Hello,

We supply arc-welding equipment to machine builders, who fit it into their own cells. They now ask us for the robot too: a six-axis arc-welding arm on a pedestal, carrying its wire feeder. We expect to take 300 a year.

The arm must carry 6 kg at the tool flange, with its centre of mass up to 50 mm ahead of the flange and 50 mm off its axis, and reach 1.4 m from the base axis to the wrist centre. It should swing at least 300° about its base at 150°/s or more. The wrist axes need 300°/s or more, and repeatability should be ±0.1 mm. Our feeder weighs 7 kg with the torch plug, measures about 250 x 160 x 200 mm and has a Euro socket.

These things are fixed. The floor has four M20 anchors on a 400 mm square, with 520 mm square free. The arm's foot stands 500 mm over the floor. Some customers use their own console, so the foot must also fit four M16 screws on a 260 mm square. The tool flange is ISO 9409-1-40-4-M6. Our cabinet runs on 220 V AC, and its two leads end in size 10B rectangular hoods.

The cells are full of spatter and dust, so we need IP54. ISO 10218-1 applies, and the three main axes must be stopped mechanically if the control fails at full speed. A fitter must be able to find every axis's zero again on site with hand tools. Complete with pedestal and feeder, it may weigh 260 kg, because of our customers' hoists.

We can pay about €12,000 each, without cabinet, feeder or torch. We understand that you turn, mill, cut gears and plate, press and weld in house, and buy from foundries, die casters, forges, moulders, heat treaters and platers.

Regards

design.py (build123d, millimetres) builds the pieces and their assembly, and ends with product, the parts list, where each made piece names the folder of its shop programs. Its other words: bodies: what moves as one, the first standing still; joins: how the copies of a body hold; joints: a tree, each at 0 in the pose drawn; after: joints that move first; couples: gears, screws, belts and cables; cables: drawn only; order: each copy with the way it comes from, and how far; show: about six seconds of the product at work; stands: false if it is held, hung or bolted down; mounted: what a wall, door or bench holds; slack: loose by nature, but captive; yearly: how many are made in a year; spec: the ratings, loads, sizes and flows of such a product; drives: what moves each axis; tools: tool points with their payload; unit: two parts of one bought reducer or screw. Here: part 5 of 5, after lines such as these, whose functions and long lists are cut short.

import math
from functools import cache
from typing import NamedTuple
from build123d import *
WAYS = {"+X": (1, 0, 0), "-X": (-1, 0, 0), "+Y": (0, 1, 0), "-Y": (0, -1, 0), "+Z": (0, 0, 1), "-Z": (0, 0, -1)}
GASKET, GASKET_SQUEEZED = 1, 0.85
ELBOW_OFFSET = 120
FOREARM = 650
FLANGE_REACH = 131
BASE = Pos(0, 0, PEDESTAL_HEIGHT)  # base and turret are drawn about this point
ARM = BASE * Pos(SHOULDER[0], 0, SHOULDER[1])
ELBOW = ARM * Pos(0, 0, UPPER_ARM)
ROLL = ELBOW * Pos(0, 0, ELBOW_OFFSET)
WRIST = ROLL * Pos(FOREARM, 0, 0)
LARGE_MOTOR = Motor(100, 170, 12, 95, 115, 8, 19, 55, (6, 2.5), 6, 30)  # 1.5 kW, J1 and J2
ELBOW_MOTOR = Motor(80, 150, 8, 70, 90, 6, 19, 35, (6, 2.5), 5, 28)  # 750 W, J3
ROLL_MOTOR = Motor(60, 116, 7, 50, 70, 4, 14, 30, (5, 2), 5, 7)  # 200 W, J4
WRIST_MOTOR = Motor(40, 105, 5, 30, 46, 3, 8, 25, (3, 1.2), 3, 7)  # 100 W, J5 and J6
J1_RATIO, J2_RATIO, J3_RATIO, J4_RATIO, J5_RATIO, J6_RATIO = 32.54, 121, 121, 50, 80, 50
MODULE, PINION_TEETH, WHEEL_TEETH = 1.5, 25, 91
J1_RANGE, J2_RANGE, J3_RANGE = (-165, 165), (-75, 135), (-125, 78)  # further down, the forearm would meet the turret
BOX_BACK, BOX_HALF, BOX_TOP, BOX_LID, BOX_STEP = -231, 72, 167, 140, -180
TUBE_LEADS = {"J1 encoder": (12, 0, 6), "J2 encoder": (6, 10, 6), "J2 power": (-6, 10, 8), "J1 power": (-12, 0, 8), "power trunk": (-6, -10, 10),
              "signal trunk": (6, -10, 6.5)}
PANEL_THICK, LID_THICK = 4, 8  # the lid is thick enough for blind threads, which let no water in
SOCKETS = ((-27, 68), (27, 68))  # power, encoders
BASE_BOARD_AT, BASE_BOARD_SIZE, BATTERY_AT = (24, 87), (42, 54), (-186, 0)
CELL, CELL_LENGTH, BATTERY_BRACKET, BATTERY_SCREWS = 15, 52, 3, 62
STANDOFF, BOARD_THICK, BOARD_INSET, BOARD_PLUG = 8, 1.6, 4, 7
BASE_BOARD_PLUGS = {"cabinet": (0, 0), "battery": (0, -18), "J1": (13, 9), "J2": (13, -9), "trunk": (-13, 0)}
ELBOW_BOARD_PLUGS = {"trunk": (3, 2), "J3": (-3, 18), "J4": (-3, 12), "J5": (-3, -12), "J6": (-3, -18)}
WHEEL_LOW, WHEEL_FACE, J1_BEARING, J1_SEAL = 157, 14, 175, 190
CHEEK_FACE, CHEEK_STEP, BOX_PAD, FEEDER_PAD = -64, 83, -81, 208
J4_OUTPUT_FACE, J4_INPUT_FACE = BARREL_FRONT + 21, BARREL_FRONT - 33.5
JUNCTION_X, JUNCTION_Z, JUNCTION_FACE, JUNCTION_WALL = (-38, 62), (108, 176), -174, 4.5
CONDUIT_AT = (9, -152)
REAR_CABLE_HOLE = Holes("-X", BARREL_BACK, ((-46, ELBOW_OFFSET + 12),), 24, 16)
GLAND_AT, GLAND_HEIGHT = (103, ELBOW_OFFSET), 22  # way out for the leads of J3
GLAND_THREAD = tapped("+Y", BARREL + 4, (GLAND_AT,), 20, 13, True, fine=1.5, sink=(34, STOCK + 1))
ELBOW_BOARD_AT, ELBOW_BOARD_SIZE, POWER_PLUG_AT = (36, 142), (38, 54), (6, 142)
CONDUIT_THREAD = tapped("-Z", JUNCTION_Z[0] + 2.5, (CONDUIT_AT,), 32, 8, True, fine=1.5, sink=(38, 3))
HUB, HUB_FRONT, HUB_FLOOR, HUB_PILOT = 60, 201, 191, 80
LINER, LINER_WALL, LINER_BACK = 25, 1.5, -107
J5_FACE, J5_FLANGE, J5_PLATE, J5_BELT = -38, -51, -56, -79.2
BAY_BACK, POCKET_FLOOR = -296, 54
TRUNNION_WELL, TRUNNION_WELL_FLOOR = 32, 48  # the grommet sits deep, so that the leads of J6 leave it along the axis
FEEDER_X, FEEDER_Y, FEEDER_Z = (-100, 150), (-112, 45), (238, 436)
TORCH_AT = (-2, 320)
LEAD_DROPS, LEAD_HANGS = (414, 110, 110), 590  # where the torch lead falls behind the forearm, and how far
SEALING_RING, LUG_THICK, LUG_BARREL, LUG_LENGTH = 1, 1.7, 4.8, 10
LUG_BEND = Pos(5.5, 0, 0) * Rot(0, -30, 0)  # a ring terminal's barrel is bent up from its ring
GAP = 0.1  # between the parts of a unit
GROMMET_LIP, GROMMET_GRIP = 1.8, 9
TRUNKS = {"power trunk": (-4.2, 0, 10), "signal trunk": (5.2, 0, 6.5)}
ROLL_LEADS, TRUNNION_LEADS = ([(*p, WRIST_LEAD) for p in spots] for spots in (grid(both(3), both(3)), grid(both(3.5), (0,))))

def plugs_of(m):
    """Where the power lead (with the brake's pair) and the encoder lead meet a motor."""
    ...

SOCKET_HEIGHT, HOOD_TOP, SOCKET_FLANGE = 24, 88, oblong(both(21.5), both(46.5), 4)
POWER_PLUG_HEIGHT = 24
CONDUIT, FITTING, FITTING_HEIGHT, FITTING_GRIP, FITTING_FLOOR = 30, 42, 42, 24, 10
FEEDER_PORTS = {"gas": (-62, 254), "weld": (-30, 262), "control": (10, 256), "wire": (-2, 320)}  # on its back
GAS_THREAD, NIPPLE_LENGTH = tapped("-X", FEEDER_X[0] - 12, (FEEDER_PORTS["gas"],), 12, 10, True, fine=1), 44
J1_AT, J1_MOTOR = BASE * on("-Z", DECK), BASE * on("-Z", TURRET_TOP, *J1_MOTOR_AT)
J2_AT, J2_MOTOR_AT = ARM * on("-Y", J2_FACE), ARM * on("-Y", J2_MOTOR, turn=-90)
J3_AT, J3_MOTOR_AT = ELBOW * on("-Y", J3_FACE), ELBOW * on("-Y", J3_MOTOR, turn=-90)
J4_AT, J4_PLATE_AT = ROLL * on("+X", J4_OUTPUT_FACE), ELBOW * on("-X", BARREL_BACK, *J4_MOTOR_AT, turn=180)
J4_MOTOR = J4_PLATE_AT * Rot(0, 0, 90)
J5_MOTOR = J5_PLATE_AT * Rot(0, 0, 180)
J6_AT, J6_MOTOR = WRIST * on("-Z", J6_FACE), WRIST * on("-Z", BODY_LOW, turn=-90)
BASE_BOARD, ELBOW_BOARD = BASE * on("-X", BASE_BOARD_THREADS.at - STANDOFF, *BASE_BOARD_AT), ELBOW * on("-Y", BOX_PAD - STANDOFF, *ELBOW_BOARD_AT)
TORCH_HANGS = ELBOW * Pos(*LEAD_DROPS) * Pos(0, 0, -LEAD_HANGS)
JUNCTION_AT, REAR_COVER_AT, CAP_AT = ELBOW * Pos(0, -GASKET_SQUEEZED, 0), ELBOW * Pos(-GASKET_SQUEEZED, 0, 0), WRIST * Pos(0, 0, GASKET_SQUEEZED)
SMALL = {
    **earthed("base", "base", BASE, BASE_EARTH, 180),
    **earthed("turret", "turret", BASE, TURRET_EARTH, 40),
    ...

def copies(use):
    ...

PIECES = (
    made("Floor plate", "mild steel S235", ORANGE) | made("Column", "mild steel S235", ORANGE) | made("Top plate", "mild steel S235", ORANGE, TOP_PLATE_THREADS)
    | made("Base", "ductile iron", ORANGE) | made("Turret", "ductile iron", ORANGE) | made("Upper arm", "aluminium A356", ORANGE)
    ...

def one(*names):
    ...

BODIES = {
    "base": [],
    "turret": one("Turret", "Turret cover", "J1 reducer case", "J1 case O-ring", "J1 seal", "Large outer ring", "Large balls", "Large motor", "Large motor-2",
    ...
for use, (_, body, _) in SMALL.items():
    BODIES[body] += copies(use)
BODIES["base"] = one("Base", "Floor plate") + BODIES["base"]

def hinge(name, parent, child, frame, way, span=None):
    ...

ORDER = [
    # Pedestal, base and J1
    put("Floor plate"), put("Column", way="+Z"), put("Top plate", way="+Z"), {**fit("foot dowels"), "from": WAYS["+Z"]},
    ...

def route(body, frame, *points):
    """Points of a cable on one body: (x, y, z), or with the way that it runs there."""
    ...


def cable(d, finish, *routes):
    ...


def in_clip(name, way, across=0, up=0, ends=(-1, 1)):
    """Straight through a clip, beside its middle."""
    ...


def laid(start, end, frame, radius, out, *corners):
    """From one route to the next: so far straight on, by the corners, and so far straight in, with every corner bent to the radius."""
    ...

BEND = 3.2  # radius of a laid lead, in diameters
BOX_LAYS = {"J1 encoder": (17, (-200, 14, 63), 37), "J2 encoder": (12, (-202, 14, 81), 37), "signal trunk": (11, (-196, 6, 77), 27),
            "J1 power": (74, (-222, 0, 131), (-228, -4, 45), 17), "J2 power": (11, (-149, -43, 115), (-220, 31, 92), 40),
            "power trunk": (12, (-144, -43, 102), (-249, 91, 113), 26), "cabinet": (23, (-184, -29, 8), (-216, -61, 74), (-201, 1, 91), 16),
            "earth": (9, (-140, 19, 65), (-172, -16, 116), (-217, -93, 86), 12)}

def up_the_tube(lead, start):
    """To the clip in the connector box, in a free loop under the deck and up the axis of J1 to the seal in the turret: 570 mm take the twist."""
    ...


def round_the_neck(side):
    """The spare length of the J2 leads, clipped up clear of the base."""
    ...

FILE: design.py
def conduit_way(side):
    """From the clip in the turret's box, through the clip in the arm's channel, and up to the elbow's fitting."""
    return (in_clip("box", -1, -side, ends=(-2, 1)) + route("turret", BASE, (97 + side, -128, 292 - side / 2, (0.52, -0.3, 0.8)))
            + route("upper arm", ARM, (16 + side, -187, -34), (side, -172, 110, (-0.1, 0.15, 1))) + in_clip("arm", 1, side)
            + route("upper arm", ARM, (side, -174, 392, "+Z"))
            + route("elbow", JUNCTION_AT, *((CONDUIT_AT[0] + side, CONDUIT_AT[1], CONDUIT_THREAD.at - z, "+Z") for z in (FITTING_GRIP, FITTING_FLOOR + 3))))


def to_the_elbow(trunk, start):
    x, side = TUBE_LEADS[trunk][0], TRUNKS[trunk][0]
    return (up_the_tube(trunk, start) + route("turret", BASE, (x - 3, -52, 258, "-Y"), (x - 3, -82, 256, (0, -1, -0.25)), (x + 29, -122, 229 - side, (1, -0.1, -0.2)))
            + conduit_way(side) + route("elbow", JUNCTION_AT, (CONDUIT_AT[0] + side, CONDUIT_AT[1], JUNCTION_Z[0] + 7, "+Z")))


def from_the_plug(z):
    return route("elbow", ELBOW, (POWER_PLUG_AT[0] - 8, -99, z, "-X"), (-22, BOX_PAD + 2, z, "+Y"))


def on_socket(which, across, up):
    y, z = SOCKETS[which]
    return route("base", BASE, (BOX_BACK - 2 * GASKET_SQUEEZED + 10, y + across, z + up, "+X"))


def on_base_board(name, way, shift=(0, 0, 0)):
    return [("base", (BASE_BOARD * Pos(*BASE_BOARD_PLUGS[name], BOARD_THICK + BOARD_PLUG)).position + Vector(shift), Vector(WAYS[way]))]


def round_the_battery(side):
    """A wire of the pack's lead lies round it, over all the others: the lid lifts 150 mm, and the plug is the board's topmost"""
    (x, y), z, up = BATTERY_AT, BOX_LID - 18, 1.25 * side
    frame, tab = BASE * Pos(0, 0, up), x + side * CELL / 2
    start = route("base", frame, (tab, y - CELL_LENGTH / 2, z + 6, "-Y"))
    return laid(start, on_base_board("battery", "+X", (0, 0, up)), frame, 6, 3, (tab, y - 38, z), (tab, y - 56, z), (x - 26, y - 56, z), (x - 26, y + 56, z),
                (x + 8, y + 56, z - 4), 14)


def on_elbow_board(name, way):
    return (*(ELBOW.inverse() * ELBOW_BOARD * Pos(*ELBOW_BOARD_PLUGS[name], BOARD_THICK + BOARD_PLUG)).position, way)


def from_the_board(name):
    start = on_elbow_board(name, "-Y")
    return route("elbow", ELBOW, start, (11, -118, start[2], "-X"), (-13, -92, start[2], "+Y"), (-13, BOX_PAD + 6, start[2], "+Y"))


def under_the_elbow(side):
    return route("elbow", ELBOW, (GLAND_AT[0] + side, 68, GLAND_AT[1], "+Y"), (GLAND_AT[0] + side, GLAND_THREAD.at + GLAND_HEIGHT, GLAND_AT[1], "+Y"),
                 (78 + side, 146, 56), (92 + side, 134, -6), (104 + side, 130, -70, "-Z"))


def through_the_forearm(y, z):
    """From the grommet in the elbow's rear wall, round, and along the axis of J4 to the grommet in the fork: 550 mm take the twist."""
    hole = REAR_CABLE_HOLE.spots[0]
    return (route("elbow", ELBOW, (-56, hole[0] - y, hole[1] + z, "-X"), (-100, hole[0] - y, hole[1] + z, "-X"), (-122 - y / 2, -23, 126 + z, "+Y"),
                  (LINER_BACK + 4, y, ELBOW_OFFSET + z, "+X"))
            + route("forearm", ROLL, (HUB_FLOOR, y, z, "+X"), (FOREARM + BAY_BACK + GROMMET_LIP, y, z, "+X")))


WRIST_BEND, WRIST_RUN = 24, 82  # radius of the J6 leads' bends, and their level over the shield


def into_the_wrist(side):
    """From the fork's grommet in a loop behind the J5 motor, loosely through the clip, over the shield, and along the axis of J5 into the
    trunnion's grommet. That is closed with J5 in the middle of its range, so 500 mm take a twist of 130 degrees each way."""
    x = TRUNNION_LEADS[side > 0][0]
    loop = laid(through_the_forearm(-3 * side, 3 * side), in_clip("fork", 1, 3 * side), WRIST, WRIST_BEND, 72, (-222, -42, 36 * side), (-284, -42, 36 * side),
                (-264, 64, 12 * side), 30)
    grommet = route("wrist", WRIST, (x, TRUNNION_WELL_FLOOR + GROMMET_LIP, 0, "-Y"), (x, TRUNNION_WELL_FLOOR - GROMMET_GRIP, 0, "-Y"))
    return laid(loop, grommet, WRIST, WRIST_BEND, 8, (-50, WRIST_RUN, 3 * side), (x, WRIST_RUN, 3 * side), 3)


def plug(body, frame, motor, which, way, shift=(0, 0, 0)):
    return [(body, (frame * Pos(plugs_of(motor)[which])).position + Vector(shift), Vector(WAYS[way]))]


def from_the_lug(name, way):
    _, body, (place,) = SMALL[f"{name} lug"]
    mouth = place * LUG_BEND * Pos(LUG_LENGTH, 0, LUG_BARREL / 2 - GAP)
    return [(body, mouth.position, Plane(mouth).x_dir * way)]


def to_the_floor(x, y, end):
    return route("base", Pos(), (x, y, 420), (x - 130, y + 20, 60), (end, y + 150, 12), (end - 200, y + 420, 12))


POWER, ENCODER = 0, 1
BLACK = "black rubber"
POWER_TRUNK, POWER_CORES = to_the_elbow("power trunk", on_socket(POWER, -9, -11)), 8  # past the conduit's seal its cores run on in a braided sleeve

# Supply: the cabinet, which is left out, takes 220 V AC and holds six servo drives, the 24 V supply, the brake relays and the
# two-channel stop circuit that opens the drives' contactors.
# Rails at the base: six motor circuits of 220 V, three phases and earth each; 24 V 4 A for the brakes; 5 V 1.2 A for the encoders;
# 3.6 V from the battery pack, through a fuse and a diode.
# The power socket gives each phase of J1 and J2 three of its 10 A pins and each of J3 two: with J4 to J6 and the brakes, 40 of 42.
#   J1, J2    drives 1, 2   8.2 A, 25 A peak    brake 0.8 A   4 x 1.5 + 2 x 0.5 mm2 each, from the power socket to the motor
#   J3        drive 3       4.1 A, 12 A peak    brake 0.4 A   4 x 0.75 + 2 x 0.3 mm2 in the arm's power trunk, then from the elbow's plug
#   J4 to J6  drives 4 to 6 1.5 and 1.1 A, 4.5 A peak   brake 0.3 A   4 x 0.3 + 2 x 0.2 mm2 each, likewise
#   Encoders  RS-485 to their drives, 5 V 0.15 A each: socket, battery board, then J1 and J2 direct, J3 to J6 by the signal trunk and the encoder board
#   Screens   each encoder lead's screen has a pin of its own on both boards, and is bonded to the casting by one of each board's screws
#   Earth     each motor's own core earths the link that it is screwed to; the base and the upper arm have 4 mm2 leads of their own
#   Feeder    24 V 4 A and its speed signal from the welding source, by the control lead
CABLES = [
    # Power and brakes: J1, J2, and the trunk to the elbow.
    cable(8, BLACK, laid(up_the_tube("J1 power", on_socket(POWER, -7, -19)), plug("turret", J1_MOTOR, LARGE_MOTOR, POWER, "-X"), BASE, BEND * 8, 14, (22, 0, 264), 29)),
    cable(8, BLACK, up_the_tube("J2 power", on_socket(POWER, -9, -2)), route("turret", BASE, (28, 42, 260, (0.8, 0.5, 0))), round_the_neck(-3),
          route("turret", BASE, (174, 94, 335)), plug("turret", J2_MOTOR_AT, LARGE_MOTOR, POWER, "+Z")),
    # Each trunk ends in a service loop, on which the junction box stands 100 mm off its pad while the plugs are mated
    cable(POWER_CORES, BLACK, laid(POWER_TRUNK, route("elbow", ELBOW, (POWER_PLUG_AT[0], BOX_PAD - POWER_PLUG_HEIGHT, POWER_PLUG_AT[1] + 6, "+Y")), ELBOW,
                                   BEND * POWER_CORES, 11, (21, -126, 208), (59, -106, 116), (46, -153, 119), (-31, -203, 132), 18)),
    # Encoders: socket and battery to the board; from there J1, J2, and the trunk to the elbow.
    cable(8, BLACK, laid(on_socket(ENCODER, -7, -17), on_base_board("cabinet", "+X"), BASE, BEND * 8, *BOX_LAYS["cabinet"])),
    *(cable(1.6, colour, round_the_battery(up)) for colour, up in (("#c02020 plastic", 1), ("black plastic", -1))),
    cable(6, BLACK, laid(up_the_tube("J1 encoder", on_base_board("J1", "-X")), plug("turret", J1_MOTOR, LARGE_MOTOR, ENCODER, "-X"), BASE, BEND * 6, 14, (32, 0, 258), 50)),
    cable(6, BLACK, up_the_tube("J2 encoder", on_base_board("J2", "-X")), route("turret", BASE, (31, 44, 246, (0.8, 0.7, 0))), round_the_neck(4),
          route("turret", BASE, (182, 136, 326)), plug("turret", J2_MOTOR_AT, LARGE_MOTOR, ENCODER, "+Z")),
    cable(6.5, BLACK, laid(to_the_elbow("signal trunk", on_base_board("trunk", "-X")), route("elbow", ELBOW, on_elbow_board("trunk", "+Y")), ELBOW, BEND * 6.5,
                           47, (-43, -132, 169), (-11, -133, 117), (16, -137, 126), 26)),
    cable(CONDUIT, "#202020 plastic", conduit_way(0)),  # corrugated conduit round both trunks
    cable(15, BLACK, round_the_neck(0)),  # sleeve round the leads of J2
    cable(10, BLACK, POWER_TRUNK),  # the power trunk's jacket
    # Earth: the socket's pin to the base; the turret, which the cores of J1 and J2 earth, to the upper arm, tied along the conduit.
    cable(4.2, "#9cb820 plastic", laid(on_socket(POWER, -9, 24), from_the_lug("base", -1), BASE, BEND * 4.2, *BOX_LAYS["earth"])),
    cable(4.2, BLACK, from_the_lug("turret", 1), route("turret", BASE, (100, -121, 252), (113, -117, 290)), conduit_way(17)[3:5], route("upper arm", ARM, (22, -156, 175)),
          from_the_lug("arm", -1)),
    # From the junction box, a power lead and an encoder lead to each of J3, J4, J5 and J6; those of J3 and J4 lie over the shaft guard.
    cable(6, BLACK, from_the_plug(146), route("elbow", ELBOW, (6, -30, 152), (48, 8, 153), (78, 46, 126, (0.8, 0.4, -0.4))), under_the_elbow(-3),
          route("elbow", ELBOW, (44, 124, -130, "-X"), (3, 104, -96)), plug("elbow", J3_MOTOR_AT, ELBOW_MOTOR, POWER, "+Z")),
    cable(4.5, BLACK, from_the_board("J3"), route("elbow", ELBOW, (12, -34, 159), (56, 8, 158), (88, 44, 130, (0.8, 0.4, -0.4))), under_the_elbow(3.5),
          route("elbow", ELBOW, (46, 134, -134, "-X"), (3, 153, -94)), plug("elbow", J3_MOTOR_AT, ELBOW_MOTOR, ENCODER, "+Z")),
    cable(20, BLACK, under_the_elbow(0)[2:], route("elbow", ELBOW, (43, 129, -132, "-X"))),  # sleeve round the leads of J3
    cable(4.5, BLACK, from_the_plug(153), route("elbow", ELBOW, (-22, 0, 156)), plug("elbow", J4_MOTOR, ROLL_MOTOR, POWER, "+Y", (0, -5, -3.5))),
    cable(4.5, BLACK, from_the_board("J4"), route("elbow", ELBOW, (-8, -20, 166), (20, 25, 160)),
          plug("elbow", J4_MOTOR, ROLL_MOTOR, ENCODER, "+Y", (0, -5, -3.5))),
    cable(4.5, BLACK, from_the_plug(127), through_the_forearm(-3, -3), plug("forearm", J5_MOTOR, WRIST_MOTOR, POWER, "+X")),
    cable(4.5, BLACK, from_the_board("J5"), through_the_forearm(3, 3), plug("forearm", J5_MOTOR, WRIST_MOTOR, ENCODER, "+X")),
    cable(4.5, BLACK, from_the_plug(134), into_the_wrist(-1), plug("wrist", J6_MOTOR, WRIST_MOTOR, POWER, "-Y", (2.5, 0, -3.5))),
    cable(4.5, BLACK, from_the_board("J6"), laid(into_the_wrist(1), plug("wrist", J6_MOTOR, WRIST_MOTOR, ENCODER, "+Z", (0, -3.5, -8)), WRIST, BEND * 4.5, 15.5, 5)),
    # The two leads to the cabinet, the feeder's gas hose, welding lead, control lead and wire liner, and the torch on its lead.
    *(cable(16, BLACK, route("base", BASE, (BOX_BACK - 2 * GASKET_SQUEEZED - PANEL_THICK - HOOD_TOP, y, z, "-X"), (-425, y, 42), (-500, y, -70),
                             (-530, y, -300), (-620, y + 40, -480), (-780, y + 160, -492))) for y, z in SOCKETS),
    cable(14, "#d8402e rubber", route("elbow", ELBOW, (GAS_THREAD.at - NIPPLE_LENGTH, *FEEDER_PORTS["gas"], "-X"), (-222, -62, 208), (-258, -62, 110)),
          route("base", Pos(), (-152, -62, 1209), (-215, -66, 930), (-290, -92, 660)), to_the_floor(-345, -100, -700)),
    cable(14, BLACK, route("elbow", ELBOW, (FEEDER_X[0] - 16, *FEEDER_PORTS["weld"], "-X"), (-235, 30, 256), (-296, 60, 150)),
          route("base", Pos(), (-118, 66, 1300), (-160, 100, 900)), to_the_floor(-290, 200, -640)),
    cable(12, BLACK, route("elbow", ELBOW, (FEEDER_X[0] - 16, *FEEDER_PORTS["control"], "-X"), (-190, 56, 220), (-218, 100, 90)),
          route("base", Pos(), (-114, 104, 1230), (-175, 130, 860)), to_the_floor(-270, 240, -600)),
    cable(12, BLACK, route("elbow", ELBOW, (FEEDER_X[0] - 16, *FEEDER_PORTS["wire"], "-X"), (-280, -2, 317), (-545, -2, 260)),
          route("base", Pos(), (-800, 0, 1350), (-950, 0, 600))),
    cable(18, BLACK, route("elbow", ELBOW, (FEEDER_X[1] + 200, *TORCH_AT, (1, 0.35, -0.4)), (406, 66, 240), (*LEAD_DROPS, "-Z")),
          route("torch", TORCH_HANGS, (0, 0, 0, "-Z"))),
]
PROGRAM = [((-40, 22, 8, 25, -35, -100), 1.4, False), ((-30, 34, 14, 18, -48, -80), 0.7, False), ((0, 24, 26, -12, -50, 0), 1, True),
           ((30, 34, 14, 12, -48, 80), 1, True),
           ((45, -8, -20, -95, -140, 270), 1.3, False), ((0, 0, 0, 0, 0, 0), 1.2, False)]
PRESSED_IN = {"J1 dowel": "J1 reducer output", "J2 dowel": "J2 reducer output", "J3 dowel": "J3 reducer output", "J6 dowels": "J6 housing",
              "holder dowel": "Torch holder", "foot dowels": "Top plate", "hub dowel": "Roll hub", "fork dowel": "Fork",
              "J3 stops": "Elbow housing", "deck plugs": "Base", "rim plugs": "Turret"}
# Joint, motor and its copy, rated and peak N m, degrees a second. The torques are the lesser of the reducer's own ratings and
# motor x ratio x efficiency (0.8 cycloidal, 0.7 strain wave; peak three times rated).
DRIVES = (("J1", "Large", 1, 450, 1225, 175), ("J2", "Large", 2, 412, 1029, 175), ("J3", "Elbow", 1, 167, 412, 185),
          ("J4", "Roll", 1, 33, 98, 330), ("J5", "Wrist", 1, 15, 29, 360), ("J6", "Wrist", 2, 11, 33, 600))

product = {
    "name": "Six-axis arc-welding robot, 6 kg, 1.4 m",
    "yearly": 300,
    "pieces": PIECES,
    "bodies": BODIES,
    "joins": [
        one("Floor plate", "Column") + ["weld"], one("Column", "Top plate") + ["weld"],  # MAG fillets all round
        one("Liner tube", "Roll hub") + ["glue"],  # retaining compound
        *(one(*pair) + ["press"] for pair in (("J1 seal", "Turret"), ("J4 seal", "Black band"),
                                              ("Large inner ring", "J1 centre gear"), ("Large outer ring-2", "Fork"),
                                              ("Large inner ring-2", "Trunnion"), ("Small inner ring", "Roll shaft"),
                                              ("Tube grommet", "Cable tube"), ("Cable seal", "Turret"), ("Conduit seal", "Conduit fitting"),
                                              ("Lead grommet", "Elbow housing"), ("Lead grommet-2", "Fork"), ("Liner grommet", "Liner tube"),
                                              ("Trunnion grommet", "Trunnion"), ("Shaft guard", "Elbow housing"))),
        *(one(f"{joint} buffer-{k}", held) + ["glue"] for joint, held in (("J1", "Stop finger"), ("J2", "Upper arm"), ("J3", "Upper arm")) for k in (1, 2)),
        *([name, held + "-1", "press"] for use, held in PRESSED_IN.items() for name in copies(use)),
    ],
    # The ranges are the controller's; J1, J2 and J3 have buffered stops, and J5 a hard one, a little further on.
    "joints": [
        hinge("J1", "base", "turret", J1_AT, "+Z", list(J1_RANGE)), hinge("J2", "turret", "upper arm", J2_AT, "+Y", list(J2_RANGE)),
        hinge("J3", "upper arm", "elbow", J3_AT, "+Y", list(J3_RANGE)),
        hinge("J4", "elbow", "forearm", J4_AT, "+X", [-180, 180]), hinge("J6", "wrist", "flange", J6_AT, "-Z", [-360, 360]),
        # Near the ends of J5, the torch holder clears the fork when it points sideways.
        {**hinge("J5", "forearm", "wrist", WRIST, "+Y", [-220, 40]), "after": {"J6": 90}},
        hinge("J1 wheel", "turret", "J1 wheel", BASE * Pos(0, 0, J1_BEARING), "+Z"), hinge("J1 rotor", "turret", "J1 rotor", J1_MOTOR, "+Z"),
        hinge("J2 rotor", "turret", "J2 rotor", J2_MOTOR_AT, "+Y"), hinge("J3 rotor", "elbow", "J3 rotor", J3_MOTOR_AT, "+Y"),
        hinge("J4 shaft", "elbow", "J4 shaft", ROLL * Pos(J4_INPUT_FACE, 0, 0), "+X"), hinge("J4 rotor", "elbow", "J4 rotor", J4_MOTOR, "+X"),
        hinge("J5 input", "forearm", "J5 input", WRIST * Pos(0, J5_PLATE, 0), "+Y"), hinge("J5 rotor", "forearm", "J5 rotor", J5_MOTOR, "+Y"),
        hinge("J6 rotor", "wrist", "J6 rotor", J6_MOTOR, "-Z"),
        {**hinge("torch swing", "elbow", "torch", ELBOW * Pos(*LEAD_DROPS), "+Y"), "slack": True},
    ],
    "couples": [
        {"follows": "J1 wheel", "drive": "J1", "ratio": -J1_RATIO, "between": one("J1 centre gear", "J1 reducer output"), "unit": True},
        {"follows": "J1 rotor", "drive": "J1 wheel", "ratio": -WHEEL_TEETH / PINION_TEETH, "between": one("J1 pinion", "J1 centre gear")},
        {"follows": "J2 rotor", "drive": "J2", "ratio": J2_RATIO, "between": one("J2 input gear", "J2 reducer output"), "unit": True},
        {"follows": "J3 rotor", "drive": "J3", "ratio": -J3_RATIO, "between": one("J3 input gear", "J3 reducer output"), "unit": True},
        {"follows": "J4 shaft", "drive": "J4", "ratio": -J4_RATIO, "between": one("J4 reducer input", "J4 reducer output"), "unit": True},
        {"follows": "J4 rotor", "drive": "J4 shaft", "between": one("J4 motor pulley", "Roll pulley"), "belt": "J4 belt-1"},
        {"follows": "J5 input", "drive": "J5", "ratio": -J5_RATIO, "between": one("J5 reducer input", "J5 reducer output"), "unit": True},
        {"follows": "J5 rotor", "drive": "J5 input", "between": one("J5 motor pulley", "J5 driven pulley"), "belt": "J5 belt-1"},
        {"follows": "J6 rotor", "drive": "J6", "ratio": -J6_RATIO, "between": one("J6 wave generator", "J6 reducer output"), "unit": True},
    ],
    # The cycloidal units' input gears and the J6 wave generator are keyed on the rotors.
    "drives": [
        {"joint": joint, "by": one(f"{size} motor-{number}", f"{size} rotor-{number}"), "rated": rated, "peak": peak, "speed": speed, "brake": True}
        for joint, size, number, rated, peak, speed in DRIVES
    ],
    "tools": [{"on": "Tool flange-1", "at": list((WRIST * Pos(0, 0, -FLANGE_REACH)).position), "payload_kg": 6}],
    "cables": CABLES,
    "order": ORDER,
    "show": [{"move": {**{f"J{k + 1}": angle for k, angle in enumerate(pose)}, "torch swing": -pose[1] - pose[2]}, "seconds": seconds, "steady": steady}
             for pose, seconds, steady in PROGRAM],
    "stands": False,
    "mounted": ["Floor plate-1"],
    "spec": {"grams": 234000, "volts": 220, "ip": 54, "mates": [["Tool flange-1", "PCD 40"]],
             "loads": [{"on": "Tool flange-1", "newtons": 180, "way": [0, 0, -1]}]},  # the payload at 3 g
}
